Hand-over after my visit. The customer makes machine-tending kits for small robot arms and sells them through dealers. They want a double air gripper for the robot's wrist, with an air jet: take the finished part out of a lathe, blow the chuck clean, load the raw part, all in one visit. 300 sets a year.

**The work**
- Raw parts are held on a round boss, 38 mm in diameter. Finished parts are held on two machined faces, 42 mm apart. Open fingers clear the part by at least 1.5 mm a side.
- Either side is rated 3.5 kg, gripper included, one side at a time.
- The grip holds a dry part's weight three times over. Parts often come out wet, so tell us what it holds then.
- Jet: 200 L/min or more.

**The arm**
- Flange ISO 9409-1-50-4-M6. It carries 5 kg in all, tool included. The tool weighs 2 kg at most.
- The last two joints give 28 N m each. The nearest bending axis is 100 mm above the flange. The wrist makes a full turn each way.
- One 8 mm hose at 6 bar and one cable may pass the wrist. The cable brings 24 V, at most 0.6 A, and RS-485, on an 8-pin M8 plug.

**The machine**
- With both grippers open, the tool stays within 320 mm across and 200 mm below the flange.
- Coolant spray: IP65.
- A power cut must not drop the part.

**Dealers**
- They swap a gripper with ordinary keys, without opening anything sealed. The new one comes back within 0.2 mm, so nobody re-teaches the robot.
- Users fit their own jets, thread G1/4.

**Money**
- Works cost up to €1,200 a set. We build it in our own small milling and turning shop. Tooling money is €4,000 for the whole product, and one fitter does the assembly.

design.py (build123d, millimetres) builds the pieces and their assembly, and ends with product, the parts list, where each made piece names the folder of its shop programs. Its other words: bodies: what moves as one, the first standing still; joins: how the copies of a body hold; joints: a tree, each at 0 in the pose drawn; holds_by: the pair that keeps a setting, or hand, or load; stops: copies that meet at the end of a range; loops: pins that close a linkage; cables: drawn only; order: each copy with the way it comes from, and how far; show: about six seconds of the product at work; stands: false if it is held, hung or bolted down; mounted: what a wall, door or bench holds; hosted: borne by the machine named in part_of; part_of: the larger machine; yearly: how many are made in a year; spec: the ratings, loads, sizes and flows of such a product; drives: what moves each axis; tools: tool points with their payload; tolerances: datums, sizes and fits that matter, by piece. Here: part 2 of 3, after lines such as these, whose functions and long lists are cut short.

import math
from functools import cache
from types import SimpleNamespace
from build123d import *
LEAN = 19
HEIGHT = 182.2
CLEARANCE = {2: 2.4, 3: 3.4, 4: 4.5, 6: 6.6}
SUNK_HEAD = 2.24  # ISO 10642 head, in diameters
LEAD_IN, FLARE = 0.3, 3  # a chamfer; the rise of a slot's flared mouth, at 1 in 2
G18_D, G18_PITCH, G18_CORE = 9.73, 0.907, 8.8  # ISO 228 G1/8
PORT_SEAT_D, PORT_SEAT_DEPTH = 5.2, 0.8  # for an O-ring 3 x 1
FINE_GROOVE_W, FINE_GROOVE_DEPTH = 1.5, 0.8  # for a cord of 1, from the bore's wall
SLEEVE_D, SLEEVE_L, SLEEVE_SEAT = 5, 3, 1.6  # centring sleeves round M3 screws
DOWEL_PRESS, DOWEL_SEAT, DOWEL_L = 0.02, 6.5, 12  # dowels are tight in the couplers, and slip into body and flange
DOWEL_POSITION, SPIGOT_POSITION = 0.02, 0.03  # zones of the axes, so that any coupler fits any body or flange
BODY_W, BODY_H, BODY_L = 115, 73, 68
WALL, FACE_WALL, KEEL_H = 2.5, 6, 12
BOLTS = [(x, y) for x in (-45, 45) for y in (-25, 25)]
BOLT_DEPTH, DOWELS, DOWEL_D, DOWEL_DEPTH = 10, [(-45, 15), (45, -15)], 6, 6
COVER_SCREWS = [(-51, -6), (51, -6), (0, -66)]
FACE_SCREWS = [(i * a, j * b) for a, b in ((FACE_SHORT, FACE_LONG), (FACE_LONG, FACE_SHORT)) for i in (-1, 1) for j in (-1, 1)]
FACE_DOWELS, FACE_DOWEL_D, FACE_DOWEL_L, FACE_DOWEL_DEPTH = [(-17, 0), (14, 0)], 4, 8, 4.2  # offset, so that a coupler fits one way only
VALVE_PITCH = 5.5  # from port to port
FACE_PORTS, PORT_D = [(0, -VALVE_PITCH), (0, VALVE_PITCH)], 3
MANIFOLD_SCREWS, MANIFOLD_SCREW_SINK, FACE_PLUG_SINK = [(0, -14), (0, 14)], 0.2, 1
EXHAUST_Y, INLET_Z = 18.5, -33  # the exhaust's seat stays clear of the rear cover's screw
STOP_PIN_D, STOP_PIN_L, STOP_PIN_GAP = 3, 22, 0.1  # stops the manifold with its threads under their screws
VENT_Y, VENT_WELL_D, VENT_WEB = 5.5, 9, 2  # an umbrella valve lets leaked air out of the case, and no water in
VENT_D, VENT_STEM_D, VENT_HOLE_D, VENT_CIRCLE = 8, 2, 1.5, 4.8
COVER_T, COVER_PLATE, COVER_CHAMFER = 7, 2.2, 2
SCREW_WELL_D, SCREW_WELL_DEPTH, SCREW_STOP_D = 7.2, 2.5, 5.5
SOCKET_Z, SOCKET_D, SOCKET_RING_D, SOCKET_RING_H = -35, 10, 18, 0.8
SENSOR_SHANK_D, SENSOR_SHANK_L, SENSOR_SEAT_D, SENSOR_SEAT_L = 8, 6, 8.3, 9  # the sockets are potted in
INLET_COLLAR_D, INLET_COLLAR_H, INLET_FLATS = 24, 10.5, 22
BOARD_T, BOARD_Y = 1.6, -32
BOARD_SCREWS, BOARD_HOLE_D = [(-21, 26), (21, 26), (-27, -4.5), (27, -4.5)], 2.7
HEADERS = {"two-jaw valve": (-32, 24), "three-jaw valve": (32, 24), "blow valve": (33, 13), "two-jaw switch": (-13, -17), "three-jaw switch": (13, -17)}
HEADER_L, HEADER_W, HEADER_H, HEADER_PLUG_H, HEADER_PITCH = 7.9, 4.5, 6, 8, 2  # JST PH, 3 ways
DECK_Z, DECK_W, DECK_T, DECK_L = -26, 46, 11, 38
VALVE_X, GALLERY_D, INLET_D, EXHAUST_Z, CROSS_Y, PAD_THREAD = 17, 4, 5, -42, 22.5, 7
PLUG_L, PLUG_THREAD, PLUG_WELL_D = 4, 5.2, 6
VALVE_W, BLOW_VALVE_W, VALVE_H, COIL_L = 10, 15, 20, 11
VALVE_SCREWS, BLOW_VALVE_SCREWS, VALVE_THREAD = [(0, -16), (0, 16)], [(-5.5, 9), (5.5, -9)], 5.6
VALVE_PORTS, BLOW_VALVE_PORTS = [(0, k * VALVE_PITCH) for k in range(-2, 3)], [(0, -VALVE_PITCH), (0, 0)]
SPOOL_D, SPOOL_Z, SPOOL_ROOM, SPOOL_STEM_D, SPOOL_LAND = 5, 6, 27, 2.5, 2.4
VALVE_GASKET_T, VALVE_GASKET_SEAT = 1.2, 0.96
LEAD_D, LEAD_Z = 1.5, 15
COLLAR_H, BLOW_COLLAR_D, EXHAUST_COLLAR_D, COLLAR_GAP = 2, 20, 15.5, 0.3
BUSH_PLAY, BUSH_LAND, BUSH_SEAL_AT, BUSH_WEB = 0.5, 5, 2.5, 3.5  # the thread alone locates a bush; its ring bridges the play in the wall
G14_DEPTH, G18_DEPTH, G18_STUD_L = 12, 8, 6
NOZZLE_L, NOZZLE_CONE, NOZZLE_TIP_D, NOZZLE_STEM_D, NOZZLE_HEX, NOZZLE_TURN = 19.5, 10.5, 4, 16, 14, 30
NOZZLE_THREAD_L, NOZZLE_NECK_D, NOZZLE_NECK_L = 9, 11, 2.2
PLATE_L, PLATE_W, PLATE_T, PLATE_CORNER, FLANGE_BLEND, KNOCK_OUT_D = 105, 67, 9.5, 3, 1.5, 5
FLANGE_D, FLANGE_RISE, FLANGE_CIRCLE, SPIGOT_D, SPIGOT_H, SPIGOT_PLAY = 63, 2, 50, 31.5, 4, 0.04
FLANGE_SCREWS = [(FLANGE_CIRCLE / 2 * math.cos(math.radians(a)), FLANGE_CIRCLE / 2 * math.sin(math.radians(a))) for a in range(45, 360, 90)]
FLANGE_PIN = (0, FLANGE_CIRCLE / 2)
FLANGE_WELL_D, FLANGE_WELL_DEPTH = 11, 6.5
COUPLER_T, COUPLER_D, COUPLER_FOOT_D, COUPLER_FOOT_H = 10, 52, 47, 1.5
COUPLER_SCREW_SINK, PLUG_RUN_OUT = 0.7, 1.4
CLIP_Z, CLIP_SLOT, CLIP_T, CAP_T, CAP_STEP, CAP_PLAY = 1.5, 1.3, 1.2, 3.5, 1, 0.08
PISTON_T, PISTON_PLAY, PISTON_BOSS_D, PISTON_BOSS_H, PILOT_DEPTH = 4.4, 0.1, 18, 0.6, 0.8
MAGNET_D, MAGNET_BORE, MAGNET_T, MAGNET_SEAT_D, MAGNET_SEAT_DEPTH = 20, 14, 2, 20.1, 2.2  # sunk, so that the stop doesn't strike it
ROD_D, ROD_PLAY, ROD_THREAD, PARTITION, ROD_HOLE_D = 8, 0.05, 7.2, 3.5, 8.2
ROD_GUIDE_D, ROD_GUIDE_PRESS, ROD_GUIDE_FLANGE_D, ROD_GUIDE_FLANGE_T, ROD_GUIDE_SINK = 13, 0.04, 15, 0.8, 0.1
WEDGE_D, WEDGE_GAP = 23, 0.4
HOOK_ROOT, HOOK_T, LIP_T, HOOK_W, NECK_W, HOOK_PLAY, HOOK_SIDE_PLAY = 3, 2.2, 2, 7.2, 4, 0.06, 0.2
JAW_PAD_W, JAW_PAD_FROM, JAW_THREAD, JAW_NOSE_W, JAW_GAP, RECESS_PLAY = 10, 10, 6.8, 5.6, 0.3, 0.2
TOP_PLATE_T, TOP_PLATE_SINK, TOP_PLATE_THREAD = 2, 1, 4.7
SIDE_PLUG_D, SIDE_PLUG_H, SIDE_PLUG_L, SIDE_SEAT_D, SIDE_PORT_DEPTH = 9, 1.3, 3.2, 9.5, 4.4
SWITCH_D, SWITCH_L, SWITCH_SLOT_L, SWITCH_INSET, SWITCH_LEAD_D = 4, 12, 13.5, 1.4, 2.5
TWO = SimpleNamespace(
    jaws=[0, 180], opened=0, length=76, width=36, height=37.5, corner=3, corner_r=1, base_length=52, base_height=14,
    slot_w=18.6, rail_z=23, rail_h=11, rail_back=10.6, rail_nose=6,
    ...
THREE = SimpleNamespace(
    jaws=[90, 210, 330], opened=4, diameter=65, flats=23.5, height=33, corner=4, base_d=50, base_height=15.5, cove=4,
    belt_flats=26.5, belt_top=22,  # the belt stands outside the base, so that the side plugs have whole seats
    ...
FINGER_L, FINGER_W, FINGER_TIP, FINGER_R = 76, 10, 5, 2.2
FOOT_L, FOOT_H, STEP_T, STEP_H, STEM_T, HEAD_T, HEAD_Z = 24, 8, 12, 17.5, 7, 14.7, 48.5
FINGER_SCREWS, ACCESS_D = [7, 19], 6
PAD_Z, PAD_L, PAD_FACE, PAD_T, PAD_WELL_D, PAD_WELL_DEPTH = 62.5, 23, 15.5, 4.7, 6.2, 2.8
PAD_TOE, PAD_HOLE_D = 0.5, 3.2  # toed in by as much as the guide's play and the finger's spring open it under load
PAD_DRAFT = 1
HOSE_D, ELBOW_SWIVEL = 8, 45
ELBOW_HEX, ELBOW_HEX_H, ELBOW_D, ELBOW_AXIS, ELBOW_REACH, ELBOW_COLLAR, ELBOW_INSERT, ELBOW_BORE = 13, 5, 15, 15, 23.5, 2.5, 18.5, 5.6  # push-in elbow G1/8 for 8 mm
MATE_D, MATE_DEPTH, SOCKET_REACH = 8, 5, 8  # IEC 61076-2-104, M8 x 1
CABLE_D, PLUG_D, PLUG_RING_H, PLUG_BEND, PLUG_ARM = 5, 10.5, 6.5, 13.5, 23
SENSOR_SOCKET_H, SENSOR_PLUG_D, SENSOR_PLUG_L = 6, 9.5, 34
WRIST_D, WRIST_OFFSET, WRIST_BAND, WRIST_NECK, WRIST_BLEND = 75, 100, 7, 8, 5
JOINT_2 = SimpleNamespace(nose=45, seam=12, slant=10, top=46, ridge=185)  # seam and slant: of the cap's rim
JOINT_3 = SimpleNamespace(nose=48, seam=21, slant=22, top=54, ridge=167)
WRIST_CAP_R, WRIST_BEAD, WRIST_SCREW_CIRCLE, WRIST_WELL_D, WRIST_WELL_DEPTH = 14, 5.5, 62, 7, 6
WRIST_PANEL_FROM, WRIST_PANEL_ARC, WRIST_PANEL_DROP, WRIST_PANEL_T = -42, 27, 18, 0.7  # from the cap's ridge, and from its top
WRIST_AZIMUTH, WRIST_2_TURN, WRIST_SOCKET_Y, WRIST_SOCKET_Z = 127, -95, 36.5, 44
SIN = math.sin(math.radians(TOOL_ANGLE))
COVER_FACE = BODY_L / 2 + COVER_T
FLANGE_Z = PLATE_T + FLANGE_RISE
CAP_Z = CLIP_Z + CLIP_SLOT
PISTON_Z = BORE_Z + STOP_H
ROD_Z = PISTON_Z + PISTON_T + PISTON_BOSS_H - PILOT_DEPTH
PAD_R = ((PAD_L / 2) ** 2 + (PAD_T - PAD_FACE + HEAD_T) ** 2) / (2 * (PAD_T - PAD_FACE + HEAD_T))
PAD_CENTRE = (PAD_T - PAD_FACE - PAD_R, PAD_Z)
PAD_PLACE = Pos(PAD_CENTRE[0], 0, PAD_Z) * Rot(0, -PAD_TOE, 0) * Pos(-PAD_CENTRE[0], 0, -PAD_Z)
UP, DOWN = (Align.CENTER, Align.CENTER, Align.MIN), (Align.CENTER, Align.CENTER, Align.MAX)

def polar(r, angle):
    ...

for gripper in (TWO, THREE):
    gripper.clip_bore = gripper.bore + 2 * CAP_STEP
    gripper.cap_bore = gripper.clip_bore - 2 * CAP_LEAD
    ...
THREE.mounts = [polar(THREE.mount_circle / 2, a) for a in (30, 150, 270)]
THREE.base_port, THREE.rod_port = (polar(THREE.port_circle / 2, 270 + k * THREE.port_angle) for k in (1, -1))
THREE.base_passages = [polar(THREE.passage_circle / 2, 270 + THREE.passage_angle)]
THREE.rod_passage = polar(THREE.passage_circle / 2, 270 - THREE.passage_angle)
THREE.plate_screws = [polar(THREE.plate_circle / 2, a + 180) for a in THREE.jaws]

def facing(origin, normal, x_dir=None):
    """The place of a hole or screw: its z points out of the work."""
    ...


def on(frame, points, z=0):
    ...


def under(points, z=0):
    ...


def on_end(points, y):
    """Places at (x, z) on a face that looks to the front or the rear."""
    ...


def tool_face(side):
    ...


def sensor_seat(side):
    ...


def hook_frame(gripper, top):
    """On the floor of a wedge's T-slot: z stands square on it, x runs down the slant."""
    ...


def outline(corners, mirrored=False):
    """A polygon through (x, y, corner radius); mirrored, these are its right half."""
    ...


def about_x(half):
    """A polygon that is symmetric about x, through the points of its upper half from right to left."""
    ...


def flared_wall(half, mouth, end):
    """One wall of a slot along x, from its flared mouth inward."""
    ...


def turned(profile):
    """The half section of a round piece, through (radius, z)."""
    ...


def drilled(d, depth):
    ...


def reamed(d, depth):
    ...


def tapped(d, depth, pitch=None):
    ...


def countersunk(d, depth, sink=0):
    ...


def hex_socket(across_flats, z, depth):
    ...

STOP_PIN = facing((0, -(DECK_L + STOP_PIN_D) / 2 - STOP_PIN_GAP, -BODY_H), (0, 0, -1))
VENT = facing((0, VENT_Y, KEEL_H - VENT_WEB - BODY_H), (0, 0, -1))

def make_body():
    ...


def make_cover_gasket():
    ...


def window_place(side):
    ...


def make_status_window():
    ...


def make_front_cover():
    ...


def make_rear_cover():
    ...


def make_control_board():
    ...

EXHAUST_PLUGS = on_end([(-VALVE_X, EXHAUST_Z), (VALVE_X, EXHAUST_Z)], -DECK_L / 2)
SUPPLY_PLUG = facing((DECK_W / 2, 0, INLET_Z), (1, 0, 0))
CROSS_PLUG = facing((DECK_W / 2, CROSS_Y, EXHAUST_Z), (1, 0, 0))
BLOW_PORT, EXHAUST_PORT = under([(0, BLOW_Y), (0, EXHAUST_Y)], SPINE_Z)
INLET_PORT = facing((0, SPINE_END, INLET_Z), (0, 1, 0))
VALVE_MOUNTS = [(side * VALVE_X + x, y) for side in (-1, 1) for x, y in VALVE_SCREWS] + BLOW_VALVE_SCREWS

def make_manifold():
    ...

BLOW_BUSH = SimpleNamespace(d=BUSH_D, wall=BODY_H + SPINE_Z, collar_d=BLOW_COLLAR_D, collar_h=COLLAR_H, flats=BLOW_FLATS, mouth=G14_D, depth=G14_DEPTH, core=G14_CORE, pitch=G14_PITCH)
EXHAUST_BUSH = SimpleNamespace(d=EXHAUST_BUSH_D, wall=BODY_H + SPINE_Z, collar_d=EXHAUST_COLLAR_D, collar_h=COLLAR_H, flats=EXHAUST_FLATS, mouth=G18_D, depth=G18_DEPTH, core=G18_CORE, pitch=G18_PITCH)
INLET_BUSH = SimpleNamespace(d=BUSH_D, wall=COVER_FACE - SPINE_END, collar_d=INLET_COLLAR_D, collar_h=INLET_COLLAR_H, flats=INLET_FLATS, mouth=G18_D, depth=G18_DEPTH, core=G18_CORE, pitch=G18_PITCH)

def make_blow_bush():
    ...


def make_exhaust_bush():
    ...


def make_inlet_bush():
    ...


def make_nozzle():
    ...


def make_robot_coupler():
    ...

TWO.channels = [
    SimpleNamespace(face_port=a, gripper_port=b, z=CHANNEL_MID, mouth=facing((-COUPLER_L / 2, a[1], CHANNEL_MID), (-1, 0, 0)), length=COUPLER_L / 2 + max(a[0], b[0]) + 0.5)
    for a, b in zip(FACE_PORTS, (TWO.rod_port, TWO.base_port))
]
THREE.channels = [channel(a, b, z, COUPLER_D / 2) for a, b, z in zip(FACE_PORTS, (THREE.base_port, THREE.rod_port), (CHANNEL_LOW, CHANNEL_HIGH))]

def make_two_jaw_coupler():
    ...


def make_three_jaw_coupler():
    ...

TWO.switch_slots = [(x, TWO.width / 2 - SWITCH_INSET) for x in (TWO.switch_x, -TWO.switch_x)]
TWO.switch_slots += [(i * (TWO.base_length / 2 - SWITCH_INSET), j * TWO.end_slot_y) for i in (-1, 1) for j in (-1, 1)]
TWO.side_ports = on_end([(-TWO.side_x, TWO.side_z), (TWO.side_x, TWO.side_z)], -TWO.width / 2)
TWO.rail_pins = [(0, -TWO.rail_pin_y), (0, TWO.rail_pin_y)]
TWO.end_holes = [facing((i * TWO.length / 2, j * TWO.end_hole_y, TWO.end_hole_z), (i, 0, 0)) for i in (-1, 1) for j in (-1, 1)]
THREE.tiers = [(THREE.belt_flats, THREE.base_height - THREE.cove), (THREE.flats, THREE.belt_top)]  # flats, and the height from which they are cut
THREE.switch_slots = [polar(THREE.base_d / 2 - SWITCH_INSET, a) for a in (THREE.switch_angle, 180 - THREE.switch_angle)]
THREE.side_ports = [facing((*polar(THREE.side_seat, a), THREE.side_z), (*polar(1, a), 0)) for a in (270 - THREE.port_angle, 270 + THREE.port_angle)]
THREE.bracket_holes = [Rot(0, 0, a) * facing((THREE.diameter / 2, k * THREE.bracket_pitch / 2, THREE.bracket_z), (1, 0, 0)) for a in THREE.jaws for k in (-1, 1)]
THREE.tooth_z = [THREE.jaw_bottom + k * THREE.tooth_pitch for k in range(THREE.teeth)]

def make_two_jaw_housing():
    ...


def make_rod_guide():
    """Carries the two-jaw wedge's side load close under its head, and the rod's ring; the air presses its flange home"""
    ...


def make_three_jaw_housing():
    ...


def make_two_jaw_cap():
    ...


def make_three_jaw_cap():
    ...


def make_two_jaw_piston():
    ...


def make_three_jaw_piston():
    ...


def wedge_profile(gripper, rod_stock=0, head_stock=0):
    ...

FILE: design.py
def wedge(gripper):
    """Rod and head; each slanted T-slot takes a jaw's hook. z = 0 is the rod's end."""
    top = gripper.wedge_top - ROD_Z
    neck = about_x(flared_wall(NECK_W / 2, gripper.lip_end - 1, -WEDGE_D))
    with BuildPart() as part:
        revolve(turned([(0, 0), *wedge_profile(gripper), (0, top)]), Axis.Z)
        with Locations(under([(0, 0)])):
            tapped(3, ROD_THREAD)
            drilled(PORT_SEAT_D, PORT_SEAT_DEPTH)  # a ring keeps the air from passing along the piston's screw
        for angle in gripper.jaws:
            frame = Rot(0, 0, angle) * hook_frame(gripper, top)
            with Locations(frame):
                Box(2 * WEDGE_D, HOOK_W, HOOK_T, align=UP, mode=Mode.SUBTRACT)
            extrude(frame * neck, WEDGE_D, mode=Mode.SUBTRACT)
            with Locations(frame * Pos(0, 0, HOOK_T + LIP_T)):
                Box(2 * WEDGE_D, 2 * WEDGE_D, WEDGE_D, align=UP, mode=Mode.SUBTRACT)
    return part.part


def make_two_jaw_wedge():
    with BuildPart() as part:
        add(wedge(TWO))
        Box(2 * WEDGE_D, TWO.wedge_w, 4 * WEDGE_D, mode=Mode.INTERSECT)  # flats pass between the rails
    return part.part


def make_three_jaw_wedge():
    return wedge(THREE)


def jaw_screws(gripper):
    return [(gripper.finger_back - x, 0) for x in FINGER_SCREWS]


def jaw_bar(gripper, width):
    """Its pointed nose leads the hook into the wedge, and the jaw into its guide."""
    return about_x([(gripper.jaw_end, width / 2), (gripper.jaw_tip + (width - JAW_NOSE_W) / 2, width / 2), (gripper.jaw_tip, JAW_NOSE_W / 2)])


def jaw_features(gripper):
    """The hook, the pad and its holes on a jaw's bar, as it lies when closed."""
    frame, deck = hook_frame(gripper, gripper.wedge_top), gripper.deck
    size, shoulder = 2 * gripper.jaw_end, HOOK_T + LIP_T + JAW_GAP
    with Locations(frame * Pos(0, 0, HOOK_PLAY)):
        Box(size, size, size, align=DOWN, mode=Mode.SUBTRACT)
    for side, edge in ((1, Align.MIN), (-1, Align.MAX)):
        with Locations(frame * Pos(0, side * (HOOK_W / 2 - HOOK_SIDE_PLAY), 0)):
            Box(size, size, shoulder, align=(Align.CENTER, edge, Align.MIN), mode=Mode.SUBTRACT)
        with Locations(frame * Pos(0, side * (NECK_W / 2 - HOOK_SIDE_PLAY), HOOK_T - HOOK_PLAY)):
            Box(size, size, shoulder - HOOK_T + HOOK_PLAY, align=(Align.CENTER, edge, Align.MIN), mode=Mode.SUBTRACT)
    with Locations((JAW_PAD_FROM, 0, deck)):
        Box(gripper.jaw_end - JAW_PAD_FROM, JAW_PAD_W, gripper.jaw_top - deck, align=(Align.MIN, Align.CENTER, Align.MIN))
    with Locations(on(Location(), jaw_screws(gripper), gripper.jaw_top)):
        tapped(3, JAW_THREAD)
        reamed(SLEEVE_D, SLEEVE_SEAT)


def rail_flanks(play):
    """The nose of a guide rail, as (y, z) from its lower root to its upper."""
    root, nose = TWO.slot_w / 2, TWO.rail_nose
    low, high = TWO.rail_z - play / SIN, TWO.rail_z + TWO.rail_h + play / SIN
    run = root - nose + 4 * play
    return [(root, low), (root - run, low + run), (root - run, high - run), (root, high)]


def make_parallel_jaw():
    with BuildPart() as jaw:
        extrude(Plane.XY.offset(TWO.jaw_bottom) * jaw_bar(TWO, TWO.jaw_w), TWO.deck - TWO.jaw_bottom)
        for side in (-1, 1):
            extrude(Plane.YZ * outline([(side * y, z, 0) for y, z in rail_flanks(TWO.jaw_play)]), TWO.jaw_end, dir=(1, 0, 0), mode=Mode.SUBTRACT)
        jaw_features(TWO)
    return jaw.part


def make_centric_jaw():
    with BuildPart() as jaw:
        extrude(Plane.XY.offset(THREE.jaw_bottom) * jaw_bar(THREE, JAW_PAD_W), THREE.deck - THREE.jaw_bottom)
        for z in THREE.tooth_z:
            extrude(Plane.XY.offset(z) * jaw_bar(THREE, THREE.slot_w + 2 * THREE.tooth_depth), THREE.tooth_t)  # square teeth
        jaw_features(THREE)
    return jaw.part


def rail_section():
    return outline([(y, z, 0) for y, z in [(TWO.rail_back, TWO.rail_z), *rail_flanks(0), (TWO.rail_back, TWO.rail_z + TWO.rail_h)]])


def rail_outline(stock=0):
    """As seen on its nose; the corners lead it into its seat."""
    with BuildSketch(Plane.XZ) as shape:
        with Locations((0, TWO.rail_z + TWO.rail_h / 2)):
            Rectangle(TWO.length, TWO.rail_h + 2 * stock)
        chamfer(shape.vertices(), TWO.rail_lead + stock)
    return shape.sketch


def make_guide_rail():
    with BuildPart() as rail:
        extrude(Plane.YZ * rail_section(), TWO.length / 2, both=True)
        extrude(rail_outline(), TWO.width, both=True, mode=Mode.INTERSECT)
        with Locations([Pos(end * TWO.length / 2, TWO.rail_nose, TWO.rail_z) * Rot(0, 0, 45) for end in (-1, 1)]):
            Box(TWO.rail_lead / SIN, TWO.rail_lead / SIN, TWO.rail_h, align=UP, mode=Mode.SUBTRACT)  # leads the jaw in
        with Locations((0, TWO.rail_pin_y, TWO.rail_z)):
            Cylinder(TWO.rail_notch / 2, TWO.rail_h, align=UP, mode=Mode.SUBTRACT)  # a pin holds the rail lengthwise
    return rail.part


def two_jaw_plate_outline():
    with BuildSketch() as plate:
        RectangleRounded(TWO.plate_l, TWO.plate_w, 2)
    return plate.sketch


def three_jaw_plate_outline():
    with BuildSketch() as plate:
        Circle(THREE.plate_d / 2)
        with PolarLocations(JAW_PAD_FROM - 0.5 + THREE.plate_d / 2, 3, THREE.jaws[0]):
            RectangleRounded(THREE.plate_d, JAW_PAD_W + 2, 1, mode=Mode.SUBTRACT)
    return plate.sketch


def top_plate(shape, gripper):
    with BuildPart() as plate:
        extrude(shape, TOP_PLATE_T)
        with Locations(on(Location(), gripper.plate_screws, TOP_PLATE_T)):
            countersunk(2, TOP_PLATE_T)
    return plate.part


def make_two_jaw_plate():
    return top_plate(two_jaw_plate_outline(), TWO)


def make_three_jaw_plate():
    return top_plate(three_jaw_plate_outline(), THREE)


def finger_outline():
    with BuildSketch() as shape:
        add(outline([(0, 0, 0), (0, FINGER_L - FINGER_TIP, 0), (-FINGER_TIP, FINGER_L, 0), (-HEAD_T, FINGER_L, 0), (-HEAD_T, HEAD_Z, 1), (-STEM_T, HEAD_Z, FINGER_R),
                     (-STEM_T, STEP_H, FINGER_R), (-STEP_T, STEP_H, 1), (-STEP_T, FOOT_H, FINGER_R), (-FOOT_L, FOOT_H, 1), (-FOOT_L, 0, 0)]))
        with Locations(PAD_CENTRE):
            Circle(PAD_R, mode=Mode.SUBTRACT)
    return shape.sketch


PAD_THREAD_PLACE = PAD_PLACE * facing((LEAD_IN, 0, PAD_Z), (1, 0, 0))


def make_finger():
    with BuildPart() as finger:
        extrude(Plane.XZ * finger_outline(), FINGER_W / 2, both=True)
        with Locations((-FINGER_SCREWS[0], 0, FINGER_L)):
            drilled(ACCESS_D, FINGER_L - FOOT_H)
        with Locations(under([(-x, 0) for x in FINGER_SCREWS])):
            drilled(CLEARANCE[3], FOOT_H)
            reamed(SLEEVE_D, SLEEVE_SEAT)
        with Locations(PAD_THREAD_PLACE):
            drilled(3, HEAD_T)
    return finger.part


def pad_blank():
    """Its round back lies in the finger's hollow, which takes the work's weight off the screw."""
    with BuildPart() as blank:
        with BuildSketch(Plane.YZ.offset(-PAD_FACE)):
            with Locations((0, PAD_Z)):
                Rectangle(FINGER_W, PAD_L)
        extrude(amount=2 * PAD_T, taper=PAD_DRAFT)
        with Locations(on_end([PAD_CENTRE], 0)):
            Cylinder(PAD_R, 2 * FINGER_W, mode=Mode.INTERSECT)
    return blank.part


def make_pad():
    with BuildPart() as pad:
        add(pad_blank())
        with Locations(facing((-PAD_FACE, 0, PAD_Z), (-1, 0, 0))):
            drilled(PAD_HOLE_D, PAD_T)
            drilled(PAD_WELL_D, PAD_WELL_DEPTH)
    return pad.part


# Bought parts

HEADS = {2: (3.8, 1.5), 3: (5.5, 2.5), 6: (10, 5)}  # ISO 4762: head diameter, key


@cache
def make_cap_screw(d, length):
    head, key = HEADS[d]
    with BuildPart() as screw:
        revolve(turned([(0, -length), (d / 2, -length), (d / 2, 0), (head / 2, 0), (head / 2, 0.9 * d), (head / 2 - 0.1 * d, d), (0, d)]), Axis.Z)
        hex_socket(key, d, 0.55 * d)
    return screw.part


@cache
def make_countersunk_screw(d, length):
    r = SUNK_HEAD * d / 2
    with BuildPart() as screw:
        revolve(turned([(0, -length), (d / 2, -length), (d / 2, d / 2 - r), (r, 0), (0, 0)]), Axis.Z)
        hex_socket(0.65 * d, 0, 0.45 * d)
    return screw.part


@cache
def make_domed_screw(d, length, head, height, cross=False):
    with BuildPart() as screw:
        revolve(turned([(0, -length), (d / 2, -length), (d / 2, 0), (head / 2, 0), (head / 2, 0.35 * height), (0.28 * head, height), (0, height)]), Axis.Z)
        if cross:
            with Locations([Pos(0, 0, height) * Rot(0, 0, turn) for turn in (0, 90)]):
                Box(0.55 * head, 0.25 * d, 0.6 * height, align=DOWN, mode=Mode.SUBTRACT)
        else:
            hex_socket(0.65 * d, height, 0.6 * height)
    return screw.part


@cache
def make_set_screw(d, length):
    with BuildPart() as screw:
        Cylinder(d / 2, length, align=DOWN)
        hex_socket(d / 2, 0, 0.4 * length)
    return screw.part


@cache
def make_dowel(d, length):
    with BuildPart() as pin:
        Cylinder(d / 2, length, align=UP)
        chamfer(pin.edges().filter_by(GeomType.CIRCLE), d / 10)
    return pin.part


@cache
def make_o_ring(bore, cord):
    with BuildPart() as ring:
        Torus((bore + cord) / 2, cord / 2)
    return ring.part


@cache
def make_ring(d, bore, height):
    with BuildPart() as ring:
        Cylinder(d / 2, height, align=UP)
        Cylinder(bore / 2, height, align=UP, mode=Mode.SUBTRACT)
    return ring.part


def make_circlip(gripper):
    """DIN 472, sprung into its groove."""
    outer = gripper.clip_groove / 2
    reach, half = outer - gripper.clip_lug + gripper.clip_hole, gripper.clip_gap / 2 + gripper.clip_hole
    turn = math.asin(half / reach)
    with BuildPart() as ring:
        with BuildSketch():
            Circle(outer + gripper.clip_width)
            with Locations((0, -0.2 * gripper.clip_width)):
                Circle(outer - 0.8 * gripper.clip_width, mode=Mode.SUBTRACT)
            with Locations(Rot(0, 0, math.degrees(turn)) * Pos(-gripper.clip_gap / 4, -outer)):
                Rectangle(2 * gripper.clip_hole + gripper.clip_gap / 2, 2 * gripper.clip_lug)
            mirror(about=Plane.YZ)
            Circle(outer, mode=Mode.INTERSECT)
            Rectangle(gripper.clip_gap, 2 * outer, align=(Align.CENTER, Align.MAX), mode=Mode.SUBTRACT)
            with Locations([(side * half, -reach * math.cos(turn)) for side in (-1, 1)]):
                Circle(gripper.clip_hole / 2, mode=Mode.SUBTRACT)
        extrude(amount=CLIP_T)
    return ring.part


@cache
def make_side_plug():
    with BuildPart() as plug:
        Cylinder(5 / 2, SIDE_PLUG_L, align=DOWN)
        Cylinder(SIDE_PLUG_D / 2, SIDE_PLUG_H, align=UP)
        chamfer(plug.faces().sort_by(Axis.Z)[-1].edges(), LEAD_IN)
        hex_socket(2.5, SIDE_PLUG_H, 2.5)
    return plug.part


def make_silencer():
    with BuildPart() as silencer:
        Cylinder(G18_D / 2, G18_STUD_L, align=DOWN)
        Box(G18_D, 1, 1.5, align=DOWN, mode=Mode.SUBTRACT)
        with PolarLocations(2.6, 6, 30):
            Cylinder(0.7, G18_STUD_L, align=DOWN, mode=Mode.SUBTRACT)  # the pores of the sinter
    return silencer.part


def make_vent_valve():
    """Its rim presses on the web round the holes, and its bulb snaps in behind it."""
    r, stem = VENT_D / 2, VENT_STEM_D / 2
    with BuildPart() as valve:
        revolve(turned([(0, -VENT_WEB - 3), (0.6, -VENT_WEB - 3), (stem + 0.5, -VENT_WEB), (stem, -VENT_WEB), (stem, 0.6), (r - 0.6, -0.1), (r, -0.1), (r, 0.4), (stem, 1.5), (0, 1.5)]), Axis.Z)
    return valve.part


def valve_body(width, ports, screws):
    with BuildPart() as valve:
        Box(width, DECK_L, VALVE_H, align=UP)
        chamfer(valve.edges().filter_by(Axis.Y).group_by(Axis.Z)[-1], 0.8)
        Box(VALVE_W - 2, SPOOL_ROOM + 1.5, VALVE_GASKET_SEAT, align=UP, mode=Mode.SUBTRACT)
        with Locations(Pos(0, 0, SPOOL_Z) * Rot(90, 0, 0)):
            Cylinder(SPOOL_D / 2, SPOOL_ROOM, mode=Mode.SUBTRACT)
        with Locations(under(ports)):
            drilled(PORT_D, SPOOL_Z)
        with Locations(under(screws)):
            drilled(2.2, VALVE_H)
    return valve.part


def valve_gasket(ports):
    with BuildPart() as gasket:
        with BuildSketch():
            Rectangle(VALVE_W - 3, SPOOL_ROOM + 1)
            with Locations(ports):
                Circle(PORT_D / 2, mode=Mode.SUBTRACT)
        extrude(amount=VALVE_GASKET_T)
    return gasket.part


def make_spool():
    """Its two lands part the ports; drawn at the front end of its stroke."""
    with BuildPart() as spool:
        with Locations(facing((0, -SPOOL_ROOM / 2, SPOOL_Z), (0, 1, 0))):
            Cylinder(SPOOL_STEM_D / 2, SPOOL_ROOM - VALVE_PITCH, align=UP)
        with Locations([facing((0, k * VALVE_PITCH, SPOOL_Z), (0, 1, 0)) for k in (-1.5, 0.5)]):
            Cylinder(SPOOL_D / 2 - 0.02, SPOOL_LAND)
    return spool.part


def make_coil(lead):
    """A pilot coil on the valve's end, with the hole for its lead."""
    with BuildPart() as coil:
        with Locations((0, (DECK_L + COIL_L) / 2, 0)):
            Box(VALVE_W, COIL_L, VALVE_H, align=UP)
        fillet(coil.edges().filter_by(Axis.Y), 1)
        with Locations(lead):
            drilled(LEAD_D + 0.2, 3)
    return coil.part


@cache
def make_header():
    with BuildPart() as header:
        Box(HEADER_L, HEADER_W, HEADER_H, align=UP)
        with Locations((0, 0, HEADER_H)):
            Box(HEADER_L - 1, HEADER_W - 1, HEADER_H - 1.5, align=DOWN, mode=Mode.SUBTRACT)
            Box(2, HEADER_W, HEADER_H - 1.5, align=(Align.CENTER, Align.MIN, Align.MAX), mode=Mode.SUBTRACT)
    return header.part


@cache
def make_lead_plug():
    with BuildPart() as plug:
        with Locations((0, 0, 1.5)):
            Box(HEADER_L - 0.96, HEADER_W - 0.96, HEADER_PLUG_H - 1.5, align=UP)
            Box(1.9, HEADER_W / 2, HEADER_PLUG_H - 1.5, align=(Align.CENTER, Align.MIN, Align.MIN))  # key
        with Locations([(k * HEADER_PITCH, 0, HEADER_PLUG_H) for k in (-1, 0, 1)]):
            drilled(LEAD_D + 0.2, 3)
    return plug.part


def make_main_socket():
    """z = 0 is the inside of the cover; its tail stands on the board."""
    tail = COVER_FACE - COVER_PLATE + BOARD_Y - BOARD_T
    with BuildPart() as socket:
        revolve(turned([(0, -tail), (SOCKET_D / 2, -tail), (SOCKET_D / 2, -2), (7, -2), (7, 0), (SOCKET_D / 2, 0), (SOCKET_D / 2, COVER_PLATE + SOCKET_REACH), (0, COVER_PLATE + SOCKET_REACH)]), Axis.Z)
        revolve(turned([(5.3, 0), (5.3, -FINE_GROOVE_DEPTH), (6.6, -FINE_GROOVE_DEPTH), (6.6, 0)]), Axis.Z, mode=Mode.SUBTRACT)  # groove of its panel seal
        with Locations((0, 0, COVER_PLATE + SOCKET_REACH)):
            drilled(MATE_D, MATE_DEPTH + 1)
    return socket.part


def make_socket_nut():
    with BuildPart() as nut:
        with BuildSketch():
            RegularPolygon(13 / 2, 6, major_radius=False, rotation=30)
            Circle(7.2, mode=Mode.INTERSECT)
            Circle(SOCKET_D / 2, mode=Mode.SUBTRACT)
        extrude(amount=2)
    return nut.part


@cache
def make_sensor_socket():
    with BuildPart() as socket:
        Cylinder(SENSOR_SHANK_D / 2, SENSOR_SHANK_L, align=DOWN)
        with BuildSketch():
            RegularPolygon(10.5 / 2, 6, major_radius=False)
        extrude(amount=2)
        Cylinder(SOCKET_D / 2, SENSOR_SOCKET_H, align=UP)
        with Locations((0, 0, SENSOR_SOCKET_H)):
            drilled(MATE_D, MATE_DEPTH + 0.5)
        with Locations(under([(0, 0)], -SENSOR_SHANK_L)):
            drilled(LEAD_D + 0.2, 3)
    return socket.part


@cache
def make_plug_ring():
    """The knurled screw of an M8 plug; z = 0 is the socket's mouth."""
    with BuildPart() as ring:
        Cylinder(MATE_D / 2, MATE_DEPTH, align=DOWN)
        Cylinder(SENSOR_PLUG_D / 2, PLUG_RING_H, align=UP)
        with PolarLocations(SENSOR_PLUG_D / 2, 18):
            Box(0.5, 0.6, PLUG_RING_H - 2, align=UP, mode=Mode.SUBTRACT)
    return ring.part


@cache
def make_angled_plug():
    """Its cable leaves along +x."""
    r = PLUG_D / 2
    with BuildPart() as plug:
        revolve(Plane.XZ * outline([(0, PLUG_RING_H, 0), (r - 0.5, PLUG_RING_H, 0), (r, PLUG_RING_H + 1.5, 0), (r, PLUG_BEND + r, 3), (0, PLUG_BEND + r, 0)]), Axis.Z)
        with Locations(facing((0, 0, PLUG_BEND), (1, 0, 0))):
            Cylinder(r - 0.6, PLUG_ARM - 12, align=UP)
        with Locations(facing((PLUG_ARM, 0, PLUG_BEND), (1, 0, 0))):
            Cone(r - 0.3, r - 0.8, 12, align=DOWN)
            drilled(CABLE_D + 0.2, 6)
    return plug.part


@cache
def make_sensor_plug():
    r = SENSOR_PLUG_D / 2
    with BuildPart() as plug:
        revolve(turned([(0, PLUG_RING_H), (r, PLUG_RING_H), (r, 15), (r - 2.2, 19), (r - 2.6, SENSOR_PLUG_L), (0, SENSOR_PLUG_L)]), Axis.Z)
        for k in range(4):  # ribs of the strain relief
            with Locations((0, 0, SENSOR_PLUG_L - 2.5 - 3.4 * k)):
                Cylinder(r - 1 + 0.2 * k, 1.7)
        with Locations((0, 0, SENSOR_PLUG_L)):
            drilled(SWITCH_LEAD_D + 0.2, 6)
    return plug.part


@cache
def make_switch():
    """A magnetic switch for a C-slot; its lead and its set screw face +x."""
    with BuildPart() as switch:
        Cylinder(SWITCH_D / 2 - 0.03, SWITCH_L, align=UP)
        with Locations(facing((SWITCH_D / 2, 0, SWITCH_L - 2.5), (1, 0, 0))):
            drilled(2, SWITCH_D)
        with Locations(facing((SWITCH_D / 2, 0, 3), (1, 0, 0))):
            drilled(SWITCH_LEAD_D, 2)
    return switch.part


def elbow_arm(x):
    return facing((x, 0, ELBOW_AXIS), (1, 0, 0), (0, 0, -1))


def make_elbow_stud():
    with BuildPart() as stud:
        with BuildSketch():
            RegularPolygon(ELBOW_HEX / 2, 6, major_radius=False)
        extrude(amount=ELBOW_HEX_H)
        Cylinder(G18_D / 2, G18_STUD_L, align=DOWN)
        chamfer(stud.faces().sort_by(Axis.Z)[0].edges(), 0.6 * G18_PITCH)
        Cylinder(ELBOW_BORE / 2 + 1, ELBOW_HEX_H + 4, align=UP)  # the body swivels on this
        Cylinder(ELBOW_BORE / 2, 2 * ELBOW_AXIS, mode=Mode.SUBTRACT)
    return stud.part


def make_elbow_body():
    with BuildPart() as elbow:
        with Locations((0, 0, ELBOW_AXIS)):
            Cylinder(ELBOW_D / 2, ELBOW_AXIS - ELBOW_HEX_H - 0.1, align=DOWN)
        with Locations(elbow_arm(0)):
            Cylinder(ELBOW_D / 2, ELBOW_REACH - ELBOW_COLLAR, align=UP)
            Sphere(ELBOW_D / 2)
        chamfer(elbow.faces().sort_by(Axis.X)[-1].edges(), 0.6)
        with Locations(elbow_arm(ELBOW_REACH - ELBOW_COLLAR - 2)):  # seam of the collet's sleeve
            drilled(ELBOW_D + 1, 0.6)
            Cylinder(ELBOW_D / 2 - 0.5, 0.6, align=DOWN)
        with Locations([(-1.5, side * ELBOW_D / 2, ELBOW_AXIS - 1.5) for side in (-1, 1)]):  # coring on both flanks
            Box(11, 3, 4, mode=Mode.SUBTRACT)
        with Locations(under([(0, 0)], ELBOW_HEX_H)):
            drilled(ELBOW_BORE + 2.1, 4.1)
            drilled(ELBOW_BORE, ELBOW_AXIS - ELBOW_HEX_H)
        with Locations(elbow_arm(ELBOW_REACH)):
            drilled(ELBOW_BORE, ELBOW_REACH)
            drilled(HOSE_D + 0.2, ELBOW_INSERT)
            drilled(HOSE_D + 2, ELBOW_COLLAR + 6)
    return elbow.part


def make_elbow_collar():
    with BuildPart() as collar:
        with Locations(elbow_arm(ELBOW_REACH)):
            Cylinder(HOSE_D / 2 + 0.95, ELBOW_COLLAR + 4.5, align=DOWN)
            Cylinder(ELBOW_D / 2 - 0.5, ELBOW_COLLAR - 1.1, align=DOWN)
        chamfer(collar.faces().sort_by(Axis.X)[-1].edges(), 0.3)
        with Locations(elbow_arm(ELBOW_REACH)):
            drilled(HOSE_D + 0.2, ELBOW_INSERT)
    return collar.part


# The host's wrist: two joint cases of similar shape, each about the crossing of its axes, with the output down and the branch along +x

WRIST_BRANCH = WRIST_OFFSET - JOINT_2.nose - WRIST_BAND
WRIST_SOCKET = facing((0, WRIST_SOCKET_Y, WRIST_SOCKET_Z - FLANGE_Z), (0, 1, 0), (-1, 0, 0))


def wrist_seam(joint):
    return Plane(Pos(0, 0, joint.seam) * Rot(0, -joint.slant, 0))


def wrist_screws(joint):
    return [Pos(*polar(WRIST_SCREW_CIRCLE / 2, joint.ridge + turn), joint.top - WRIST_WELL_DEPTH) for turn in (0, 120, 240)]


def wrist_branch(mode):
    with Locations(facing((0, 0, 0), (1, 0, 0))):
        Cylinder(WRIST_D / 2 - 0.2, WRIST_BRANCH, align=UP, mode=mode)


def make_wrist_case(joint):
    with BuildPart() as case:
        with Locations(Pos(0, 0, -joint.nose) * Rot(0, 0, 180)):
            Cylinder(WRIST_D / 2 + 0.3, joint.nose + WRIST_D, align=UP)
        wrist_branch(Mode.ADD)
        fillet(case.edges().filter_by(GeomType.BSPLINE), WRIST_BLEND)
        split(bisect_by=wrist_seam(joint), keep=Keep.BOTTOM)
        wrist_branch(Mode.ADD)
    return case.part


def make_wrist_cap(joint):
    r, top, panel = WRIST_D / 2 + 0.5, joint.top, joint.top - WRIST_PANEL_DROP
    with BuildPart() as cap:
        revolve(Plane.XZ * outline([(0, 0, 0), (r + 0.5, 0, 0), (r - 1.5, top, WRIST_CAP_R), (0, top + 1, 0)]), Axis.Z)
        with BuildPart() as bead:  # round the rim
            Cylinder(r + 1.6, top, align=UP)
            split(bisect_by=wrist_seam(joint).offset(WRIST_BEAD), keep=Keep.BOTTOM)
            fillet(bead.faces().filter_by(GeomType.PLANE).sort_by(Axis.Z)[-1].edges(), 1.5)
        wall = [(r - 5, 0), (r + 0.5 + WRIST_PANEL_T, 0), (r + 0.5 + WRIST_PANEL_T - 2 * panel / top, panel), (r - 5, panel)]
        revolve(Rot(0, 0, joint.ridge + WRIST_PANEL_FROM) * turned(wall), Axis.Z, WRIST_PANEL_ARC)  # a raised panel
        with Locations((*polar(r - 4, joint.ridge), 0)):
            Cone(5.5, 3, top - WRIST_CAP_R + 3, align=UP)  # a ridge under one screw
        with Locations(wrist_screws(joint)):
            Cylinder(WRIST_WELL_D / 2, 2 * WRIST_WELL_DEPTH, align=UP, mode=Mode.SUBTRACT)
            drilled(3, 7)
        split(bisect_by=wrist_seam(joint), keep=Keep.TOP)
        wrist_branch(Mode.SUBTRACT)
    return cap.part


def make_wrist_band():
    with BuildPart() as band:
        Cylinder(WRIST_D / 2 + 0.4, WRIST_BAND, align=DOWN)
    return band.part


def make_tool_flange():
    """ISO 9409-1-50-4-M6 on z = 0, with the arm's tool socket at the rear."""
    r, top = WRIST_D / 2, WRIST_OFFSET - JOINT_3.nose - WRIST_BAND
    with BuildPart() as flange:
        revolve(turned([(0, 0), (FLANGE_D / 2, 0), (FLANGE_D / 2, WRIST_NECK - 2), (r - 1.5, WRIST_NECK - 2), (r, WRIST_NECK), (r, top), (0, top)]), Axis.Z)
        with Locations(under([(0, 0)])):
            drilled(SPIGOT_D, DOWEL_DEPTH)
        with Locations(under(FLANGE_SCREWS)):
            drilled(6, 9)
        with Locations(under([FLANGE_PIN])):
            drilled(DOWEL_D, DOWEL_DEPTH + 0.5)
        with Locations(WRIST_SOCKET):
            Cylinder(PLUG_D / 2 + 1, 10, align=UP, mode=Mode.SUBTRACT)
            drilled(MATE_D, MATE_DEPTH + 1)
    return flange.part


# Places

POSE = Pos(0, 0, HEIGHT) * Rot(0, -LEAN, 0)
FACE_A, FACE_B = POSE * tool_face(-1), POSE * tool_face(1)
BASE_A, BASE_B = (face * Pos(0, 0, COUPLER_T) for face in (FACE_A, FACE_B))
JAWS_A, JAWS_B = ([base * Rot(0, 0, a) * Pos(g.opened, 0, 0) for a in g.jaws] for base, g in ((BASE_A, TWO), (BASE_B, THREE)))
FINGERS = [jaw * Pos(g.finger_back, 0, g.jaw_top) for jaws, g in ((JAWS_A, TWO), (JAWS_B, THREE)) for jaw in jaws]

PISTON_A, PISTON_B = (base * Pos(0, 0, PISTON_Z + g.opened * g.ratio) for base, g in ((BASE_A, TWO), (BASE_B, THREE)))
TOOLS = [(FACE_A, BASE_A, TWO), (FACE_B, BASE_B, THREE)]
VALVES = [POSE * Pos(x, 0, DECK_Z) for x in (-VALVE_X, VALVE_X)]
BLOW_VALVE = POSE * Pos(0, 0, DECK_Z) * Rot(0, 0, 180)
BOARD = POSE * Pos(0, BOARD_Y, SOCKET_Z) * Rot(90, 0, 0)
MAIN_SOCKET = POSE * facing((0, COVER_PLATE - COVER_FACE, SOCKET_Z), (0, -1, 0), (0, 0, 1))
CABLE_PLUGS = [MAIN_SOCKET * Pos(0, 0, COVER_PLATE + SOCKET_REACH), POSE * Pos(0, 0, FLANGE_Z) * WRIST_SOCKET]
SENSOR_SOCKETS = [POSE * sensor_seat(side) for side in (-1, 1)]
SENSOR_PLUGS = [socket * Pos(0, 0, SENSOR_SOCKET_H) for socket in SENSOR_SOCKETS]
SWITCHES = [BASE_A * Pos(*TWO.switch_slots[0], 0.5) * Rot(0, 0, 90), BASE_B * Pos(*THREE.switch_slots[0], 0.5) * Rot(0, 0, THREE.switch_angle)]
ELBOW = POSE * facing((0, COVER_FACE + INLET_COLLAR_H, INLET_Z), (0, 1, 0), (-math.sin(math.radians(ELBOW_SWIVEL)), 0, math.cos(math.radians(ELBOW_SWIVEL))))
BLOW_OUTLET = POSE * BLOW_PORT * Rot(0, 0, NOZZLE_TURN)
NOZZLE = BLOW_OUTLET * Pos(0, 0, BLOW_BUSH.wall + COLLAR_H)
WRIST_3 = POSE * Pos(0, 0, FLANGE_Z + WRIST_OFFSET) * Rot(0, 0, WRIST_AZIMUTH)
WRIST_2 = WRIST_3 * Pos(WRIST_OFFSET, 0, 0) * Rot(0, 90, 0) * Rot(0, 0, WRIST_2_TURN)
COILS = [valve * Rot(0, 0, turn) * Pos(0, shift, 0) for valve, turn in zip(VALVES, (180, 0)) for shift in (0, -DECK_L - COIL_L)]  # all grommets face the side rooms
SIDE_LEAD = facing((VALVE_W / 2, (DECK_L + COIL_L) / 2, LEAD_Z), (1, 0, 0))
LOW_LEAD = facing((0, (DECK_L + COIL_L) / 2, 0), (0, 0, -1))
HEADER_PLACES = [BOARD * Pos(x, y, 0) * Rot(180, 0, 0) for x, y in HEADERS.values()]

if __name__ == "__main__":
    wrist_band, wrist_screw = make_wrist_band(), make_domed_screw(3, 6, 5.6, 2)
    gasket, window, finger, pad, rail = make_cover_gasket(), make_status_window(), make_finger(), make_pad(), make_guide_rail()
    parallel_jaw, centric_jaw = make_parallel_jaw(), make_centric_jaw()
    valve, spool, coil = valve_body(VALVE_W, VALVE_PORTS, VALVE_SCREWS), make_spool(), make_coil(SIDE_LEAD)
    port_ring, held_ring, sleeve = make_o_ring(3, 1), make_o_ring(4, 1), make_ring(SLEEVE_D - 0.03, 3.2, SLEEVE_L)
    assembly = Compound(children=[
        WRIST_2 * make_wrist_case(JOINT_2),  # Wrist 2 case-1
        WRIST_2 * make_wrist_cap(JOINT_2),  # Wrist 2 cap-1
        WRIST_2 * Pos(0, 0, -JOINT_2.nose) * wrist_band,  # Wrist 2 band-1
        *[WRIST_2 * place * wrist_screw for place in wrist_screws(JOINT_2)],  # Wrist 2 screw
        WRIST_3 * make_wrist_case(JOINT_3),  # Wrist 3 case-1
        WRIST_3 * make_wrist_cap(JOINT_3),  # Wrist 3 cap-1
        WRIST_3 * Pos(0, 0, -JOINT_3.nose) * wrist_band,  # Wrist 3 band-1
        *[WRIST_3 * place * wrist_screw for place in wrist_screws(JOINT_3)],  # Wrist 3 screw
        POSE * Pos(0, 0, FLANGE_Z) * make_tool_flange(),  # Tool flange-1
        POSE * make_robot_coupler(),  # Robot coupler-1
        *[place * make_dowel(DOWEL_D, DOWEL_L) for place in on(POSE, [FLANGE_PIN], FLANGE_Z - DOWEL_SEAT) + on(POSE, DOWELS, DOWEL_SEAT - DOWEL_L)],  # Dowel 6
        *[POSE * place * make_cap_screw(6, 12) for place in under(FLANGE_SCREWS, FLANGE_WELL_DEPTH)],  # Flange screw
        *[place * make_cap_screw(6, 18) for place in on(POSE, BOLTS, PLATE_T)],  # Body bolt
        POSE * make_body(),  # Body-1
        POSE * STOP_PIN * Pos(0, 0, -STOP_PIN_L) * make_dowel(STOP_PIN_D, STOP_PIN_L),  # Stop pin-1
        POSE * VENT * make_vent_valve(),  # Vent valve-1
        POSE * make_manifold(),  # Manifold-1
        *[POSE * place * make_set_screw(5, PLUG_L) for place in (*EXHAUST_PLUGS, SUPPLY_PLUG, CROSS_PLUG)],  # Gallery plug
        *[place * valve for place in VALVES],  # Gripper valve
        *[place * spool for place in VALVES],  # Gripper valve spool
        *[place * coil for place in COILS],  # Gripper valve coil
        *[place * valve_gasket(VALVE_PORTS) for place in VALVES],  # Gripper valve gasket
        POSE * Pos(0, 0, DECK_Z) * valve_body(BLOW_VALVE_W, BLOW_VALVE_PORTS, BLOW_VALVE_SCREWS),  # Blow valve-1
        BLOW_VALVE * spool,  # Blow valve spool-1
        BLOW_VALVE * make_coil(LOW_LEAD),  # Blow valve coil-1
        POSE * Pos(0, 0, DECK_Z) * valve_gasket(BLOW_VALVE_PORTS),  # Blow valve gasket-1
        *[place * make_cap_screw(2, 25) for place in on(POSE, VALVE_MOUNTS, DECK_Z + VALVE_H)],  # Valve screw
        *[place * held_ring for face, _, _ in TOOLS for place in on(face, FACE_PORTS, -FACE_WALL - PORT_SEAT_DEPTH / 2)],  # Manifold ring
        *[place * make_countersunk_screw(3, 12) for face, _, _ in TOOLS for place in on(face, MANIFOLD_SCREWS, -MANIFOLD_SCREW_SINK)],  # Manifold screw
        *[place * make_set_screw(4, 5) for face, _, g in TOOLS for place in on(face, [p for p in FACE_SCREWS if p not in g.face_screws], -FACE_PLUG_SINK)],  # Face plug
        BLOW_OUTLET * make_blow_bush(),  # Blow bush-1
        POSE * EXHAUST_PORT * make_exhaust_bush(),  # Exhaust bush-1
        POSE * INLET_PORT * Rot(0, 0, ELBOW_SWIVEL) * make_inlet_bush(),  # Inlet bush-1
        *[POSE * port * Pos(0, 0, -FINE_GROOVE_DEPTH / 2) * make_o_ring(8, 1) for port in (BLOW_PORT, EXHAUST_PORT, INLET_PORT)],  # Bush foot ring
        *[POSE * port * Pos(0, 0, bush.wall - BUSH_SEAL_AT) * make_o_ring(15, 1.5) for port, bush in ((BLOW_PORT, BLOW_BUSH), (INLET_PORT, INLET_BUSH))],  # Bush ring
        POSE * EXHAUST_PORT * Pos(0, 0, EXHAUST_BUSH.wall - BUSH_SEAL_AT) * make_o_ring(11.5, 1.5),  # Exhaust bush ring-1
        POSE * EXHAUST_PORT * Pos(0, 0, EXHAUST_BUSH.wall + COLLAR_H) * make_silencer(),  # Silencer-1
        NOZZLE * make_nozzle(),  # Nozzle-1
        NOZZLE * Pos(0, 0, -NOZZLE_NECK_L / 2) * make_o_ring(10.5, 1.5),  # Nozzle ring-1
        POSE * make_front_cover(),  # Front cover-1
        POSE * make_rear_cover(),  # Rear cover-1
        *[POSE * facing((0, side * BODY_L / 2, 0), (0, side, 0), (-side, 0, 0)) * gasket for side in (-1, 1)],  # Cover gasket
        *[POSE * place * make_domed_screw(3, 10, 5.6, 2.4, cross=True) for side in (-1, 1) for place in on_end(COVER_SCREWS, side * (COVER_FACE - SCREW_WELL_DEPTH))],  # Cover screw
        *[POSE * window_place(side) * window for side in (-1, 1)],  # Status window
        BOARD * make_control_board(),  # Control board-1
        *[BOARD * place * make_domed_screw(2.2, 6.5, 4.2, 1.8, cross=True) for place in under(BOARD_SCREWS)],  # Board screw
        *[place * make_header() for place in HEADER_PLACES],  # Header
        *[place * make_lead_plug() for place in HEADER_PLACES],  # Lead plug
        MAIN_SOCKET * make_main_socket(),  # Main socket-1
        MAIN_SOCKET * Pos(0, 0, -FINE_GROOVE_DEPTH / 2) * make_o_ring(11, 1),  # Socket ring-1
        MAIN_SOCKET * Pos(0, 0, COVER_PLATE + SOCKET_RING_H) * make_socket_nut(),  # Socket nut-1
        *[place * make_angled_plug() for place in CABLE_PLUGS],  # Cable plug
        *[place * make_plug_ring() for place in CABLE_PLUGS],  # Cable plug screw
        *[place * make_sensor_socket() for place in SENSOR_SOCKETS],  # Sensor socket
        *[place * make_sensor_plug() for place in SENSOR_PLUGS],  # Sensor plug
        *[place * make_plug_ring() for place in SENSOR_PLUGS],  # Sensor plug screw
        ELBOW * make_elbow_stud(),  # Elbow stud-1
        ELBOW * make_elbow_body(),  # Elbow body-1
        ELBOW * make_elbow_collar(),  # Elbow collar-1
        FACE_A * make_two_jaw_coupler(),  # Two-jaw coupler-1
        FACE_B * make_three_jaw_coupler(),  # Three-jaw coupler-1
        *[place * make_dowel(FACE_DOWEL_D, FACE_DOWEL_L) for face, _, _ in TOOLS for place in on(face, FACE_DOWELS, FACE_DOWEL_DEPTH - FACE_DOWEL_L)],  # Dowel 4
        *[FACE_A * way.mouth * Pos(0, 0, -0.2) * make_set_screw(TWO.plug, TWO.plug) for way in TWO.channels],  # Two-jaw channel plug
        *[FACE_B * way.mouth * Pos(0, 0, -0.2) * make_set_screw(THREE.plug, THREE.plug) for way in THREE.channels],  # Three-jaw channel plug
        *[place * make_countersunk_screw(4, 16) for face, _, g in TOOLS for place in on(face, g.face_screws, COUPLER_T - COUPLER_SCREW_SINK)],  # Coupler screw
        *[place * held_ring for face, _, _ in TOOLS for place in on(face, FACE_PORTS, PORT_SEAT_DEPTH / 2)],  # Face ring
        *[place * port_ring for _, base, g in TOOLS for place in on(base, [g.rod_port, g.base_port], -PORT_SEAT_DEPTH / 2)],  # Gripper ring
        *[place * sleeve for _, base, g in TOOLS for place in on(base, g.mounts[:2], -SLEEVE_SEAT)],  # Gripper sleeve
        BASE_A * make_two_jaw_housing(),  # Two-jaw housing-1
        BASE_A * Pos(0, 0, TWO.bore_top + ROD_GUIDE_SINK) * make_rod_guide(),  # Rod guide-1
        BASE_A * Pos(0, 0, CAP_Z) * make_two_jaw_cap(),  # Two-jaw cap-1
        BASE_A * Pos(0, 0, CAP_Z + CAP_T / 2) * make_o_ring(27.5, 1),  # Two-jaw cap ring-1
        BASE_A * Pos(0, 0, CAP_Z - CLIP_T) * make_circlip(TWO),  # Two-jaw circlip-1
        PISTON_A * make_two_jaw_piston(),  # Two-jaw piston-1
        PISTON_A * Pos(0, 0, PISTON_T / 2) * make_o_ring(25, 1.5),  # Two-jaw piston ring-1
        PISTON_A * Pos(0, 0, ROD_Z - PISTON_Z) * make_two_jaw_wedge(),  # Two-jaw wedge-1
        *[BASE_A * Rot(0, 0, turn) * rail for turn in (0, 180)],  # Guide rail
        *[place * make_dowel(2, TWO.rail_pin_depth) for place in on(BASE_A, TWO.rail_pins, TWO.plate_z - TWO.rail_pin_depth)],  # Rail pin
        *[place * parallel_jaw for place in JAWS_A],  # Parallel jaw
        BASE_A * Pos(0, 0, TWO.plate_z) * make_two_jaw_plate(),  # Two-jaw plate-1
        *[place * make_cap_screw(3, TWO.mount_screw) for place in on(BASE_A, TWO.mounts, TWO.mount_seat)],  # Two-jaw screw
        BASE_B * make_three_jaw_housing(),  # Three-jaw housing-1
        BASE_B * Pos(0, 0, CAP_Z) * make_three_jaw_cap(),  # Three-jaw cap-1
        BASE_B * Pos(0, 0, CAP_Z + CAP_T / 2) * make_o_ring(29.5, 1),  # Three-jaw cap ring-1
        BASE_B * Pos(0, 0, CAP_Z - CLIP_T) * make_circlip(THREE),  # Three-jaw circlip-1
        PISTON_B * make_three_jaw_piston(),  # Three-jaw piston-1
        PISTON_B * Pos(0, 0, PISTON_T / 2) * make_o_ring(27, 1.5),  # Three-jaw piston ring-1
        PISTON_B * Pos(0, 0, ROD_Z - PISTON_Z) * make_three_jaw_wedge(),  # Three-jaw wedge-1
        *[place * centric_jaw for place in JAWS_B],  # Centric jaw
        BASE_B * Pos(0, 0, THREE.plate_z) * make_three_jaw_plate(),  # Three-jaw plate-1
        *[place * make_cap_screw(3, THREE.mount_screw) for place in on(BASE_B, THREE.mounts, THREE.mount_seat)],  # Three-jaw screw
        *[base * Pos(0, 0, g.bore_top + PARTITION / 2) * make_o_ring(7.5, 1.5) for _, base, g in TOOLS],  # Rod ring
        *[place * Pos(0, 0, ROD_Z - PISTON_Z + PORT_SEAT_DEPTH / 2) * port_ring for place in (PISTON_A, PISTON_B)],  # Rod end ring
        *[place * Pos(0, 0, MAGNET_SEAT_DEPTH - MAGNET_T) * make_ring(MAGNET_D, MAGNET_BORE, MAGNET_T) for place in (PISTON_A, PISTON_B)],  # Piston magnet
        *[place * under([(0, 0)], MAGNET_SEAT_DEPTH)[0] * make_domed_screw(3, 8, 5.7, 1.65) for place in (PISTON_A, PISTON_B)],  # Piston screw
        *[place * make_countersunk_screw(2, 6) for _, base, g in TOOLS for place in on(base, g.plate_screws, g.plate_z + TOP_PLATE_T)],  # Plate screw
        *[base * port * make_side_plug() for _, base, g in TOOLS for port in g.side_ports],  # Side plug
        *[place * make_switch() for place in SWITCHES],  # Gripper switch
        *[place * facing((3 - SWITCH_D / 2 + 0.1, 0, SWITCH_L - 2.5), (1, 0, 0)) * make_set_screw(2, 3) for place in SWITCHES],  # Switch screw
        *[place * finger for place in FINGERS],  # Finger
        *[place * Pos(-x, 0, -SLEEVE_SEAT) * sleeve for place in FINGERS for x in FINGER_SCREWS],  # Finger sleeve
        *[place * Pos(-x, 0, FOOT_H) * make_cap_screw(3, 14) for place in FINGERS for x in FINGER_SCREWS],  # Finger screw
        *[place * PAD_PLACE * pad for place in FINGERS],  # Pad
        *[place * PAD_PLACE * facing((PAD_WELL_DEPTH - PAD_FACE, 0, PAD_Z), (-1, 0, 0)) * make_domed_screw(3, 12, 5.7, 1.65) for place in FINGERS],  # Pad screw
    ])


def at(frame, x=0, y=0, z=0):
    return [round(v, 4) for v in (frame * Pos(x, y, z)).position]


def way(frame, x=0, y=0, z=0):
    return [round(v, 6) for v in (frame * Pos(x, y, z)).position - frame.position]


def copies(piece, *numbers):
    return [f"{piece}-{n}" for n in numbers or (1,)]


def put(names, frame, x=0, y=0, z=0, **more):
    """A step of assembly: the copies come from (x, y, z) away, in that frame."""
    travel = math.hypot(x, y, z)
    return {"put": names, "from": way(frame, x / travel, y / travel, z / travel), "travel": travel, **more}


def stretched(names):
    """O-rings and circlips are sprung into their grooves"""
    return {"put": names, "in_place": "opened"}


def group(name, first, *steps):
    return {"group": name, "steps": [{"put": first}, *steps]}


def made(folder, material, finish, *threads):
    return {"folder": folder, "material": material, "finish": finish, **({"threads": list(threads)} if threads else {})}


def bought(name, material, finish, grams, *threads):
    return {"bought": name, "material": material, "finish": finish, "grams": grams, **({"threads": list(threads)} if threads else {})}


def thread(male, d, pitch, frame, length):
    return {"male": male, "d": d, "pitch": pitch, "from": at(frame), "to": at(frame, z=-length)}


def located(d, places):
    """Round fits whose axes are held to the dowels' zone."""
    return [{"at": at(place, z=-d / 2), "d": d, "position": DOWEL_POSITION} for place in places]


def o_ring(size):
    return {"bought": f"ORING {size}", "material": "rubber NBR", "finish": "black rubber"}


def cable(d, finish, *points):
    """Each point: body, frame, place, and where it leaves a plug or grommet, its direction."""
    return {"d": d, "finish": finish, "through": [[body, at(frame, *place), *(way(frame, *v) for v in heading)] for body, frame, place, *heading in points]}


ALUMINIUM, HARD_ALUMINIUM, STEEL, BRASS, BRONZE = "aluminium 6061-T6", "aluminium 7075-T6", "case-hardening steel 16MnCr5", "brass C360", "phosphor bronze"
SATIN, BLACK_ANODISED, BRONZE_ANODISED = "#d2d1cc anodised aluminium", "#2c2c2e anodised aluminium", "#9a7c55 anodised aluminium"
WRIST_UNIT = "host arm's wrist actuator with tool flange, UR5e, 28 N m"
GRIPPER_VALVE = "pneumatic solenoid valve 5/2, 10 mm, base mounted, pilot air vented with the main air, two coils 24 V DC 1 W, 90 L/min"
BLOW_OFF_VALVE = "pneumatic solenoid valve 2/2, 15 mm, base mounted, closed at rest, 24 V DC 1 W, 250 L/min"
MAIN_SOCKET_UNIT = "circular connector M8 A, 8 pins, female, board mount with panel seal, 30 V, 1.5 A, IP67"
CABLE_PLUG_UNIT = "circular cable plug M8 A, 8 pins, angled, moulded on the tool cable, 30 V, 1.5 A"
SENSOR_PLUG_UNIT = "circular cable plug M8 A, 3 pins, straight, moulded on the switch's lead, 60 V, 3 A"
ELBOW_UNIT = "push-in elbow G1/8, 8 mm tube, swivelling, cored flanks, 14 mm release ring, 10 bar"
HERE = Location()
BAR = 6
for gripper in (TWO, THREE):
    gripper.push = round(BAR / 10 * math.pi / 4 * gripper.bore**2)
    gripper.pull = round(BAR / 10 * math.pi / 4 * (gripper.bore**2 - ROD_D**2))
GRIPPERS = [("Two-jaw", "Parallel jaw", TWO, FACE_A, BASE_A, JAWS_A, 1, 0), ("Three-jaw", "Centric jaw", THREE, FACE_B, BASE_B, JAWS_B, 2, 2)]


def lift(g, travel):
    """How far the piston goes while the jaws travel so far."""
    return round(travel * g.ratio, 3)


def gripper_bodies(name, jaw, g, face, base, jaws, n, before):
    bodies = {f"{name.lower()} piston": [f"{name} piston-1", f"{name} piston ring-1", f"{name} wedge-1", f"Rod end ring-{n}", f"Piston magnet-{n}", f"Piston screw-{n}"]}
    for k in range(1, len(jaws) + 1):
        f = before + k
        bodies[f"{jaw.lower()} {k}"] = [f"{jaw}-{k}", f"Finger-{f}", f"Pad-{f}", f"Pad screw-{f}", *copies("Finger sleeve", 2 * f - 1, 2 * f), *copies("Finger screw", 2 * f - 1, 2 * f)]
    return bodies


def gripper_joints(name, jaw, g, face, base, jaws, n, before):
    stroke = [-g.opened, g.stroke - g.opened]
    joints = [{"name": f"{name.lower()} stroke", "type": "slide", "on": "tool", "moves": f"{name.lower()} piston", "at": at(base, z=g.bore_top), "axis": way(base, z=1), "range": [lift(g, end) for end in stroke]}]
    for k, frame in enumerate(jaws, 1):
        joints.append({"name": f"{jaw.lower()} {k}", "type": "slide", "on": "tool", "moves": f"{jaw.lower()} {k}", "at": at(frame, g.finger_back - FOOT_L / 2, 0, g.wedge_top), "axis": way(frame, 1), "range": stroke})
    return joints


def gripper_hooks(name, jaw, g, face, base, jaws, n, before):
    hooks = [frame * hook_frame(g, g.wedge_top) for frame in jaws]
    return [{"between": [f"{name.lower()} piston", f"{jaw.lower()} {k}"], "type": "slot", "at": at(hook, g.wedge_h / 2, 0, HOOK_T / 2), "axis": way(hook, y=1), "along": way(hook, 1)} for k, hook in enumerate(hooks, 1)]


def jaw_group(jaw, k, f, frame):
    """Finger and pad go on at the bench, where a straight driver reaches their screws; in service a short key does, between the open jaws."""
    pair = (2 * f - 1, 2 * f)
    return group(f"{jaw} {k}", [f"{jaw}-{k}"], put(copies("Finger sleeve", *pair), frame, z=5), put([f"Finger-{f}"], frame, z=10), put(copies("Finger screw", *pair), frame, z=85),
                 put([f"Pad-{f}"], frame, -7), put([f"Pad screw-{f}"], frame * PAD_PLACE, -16))
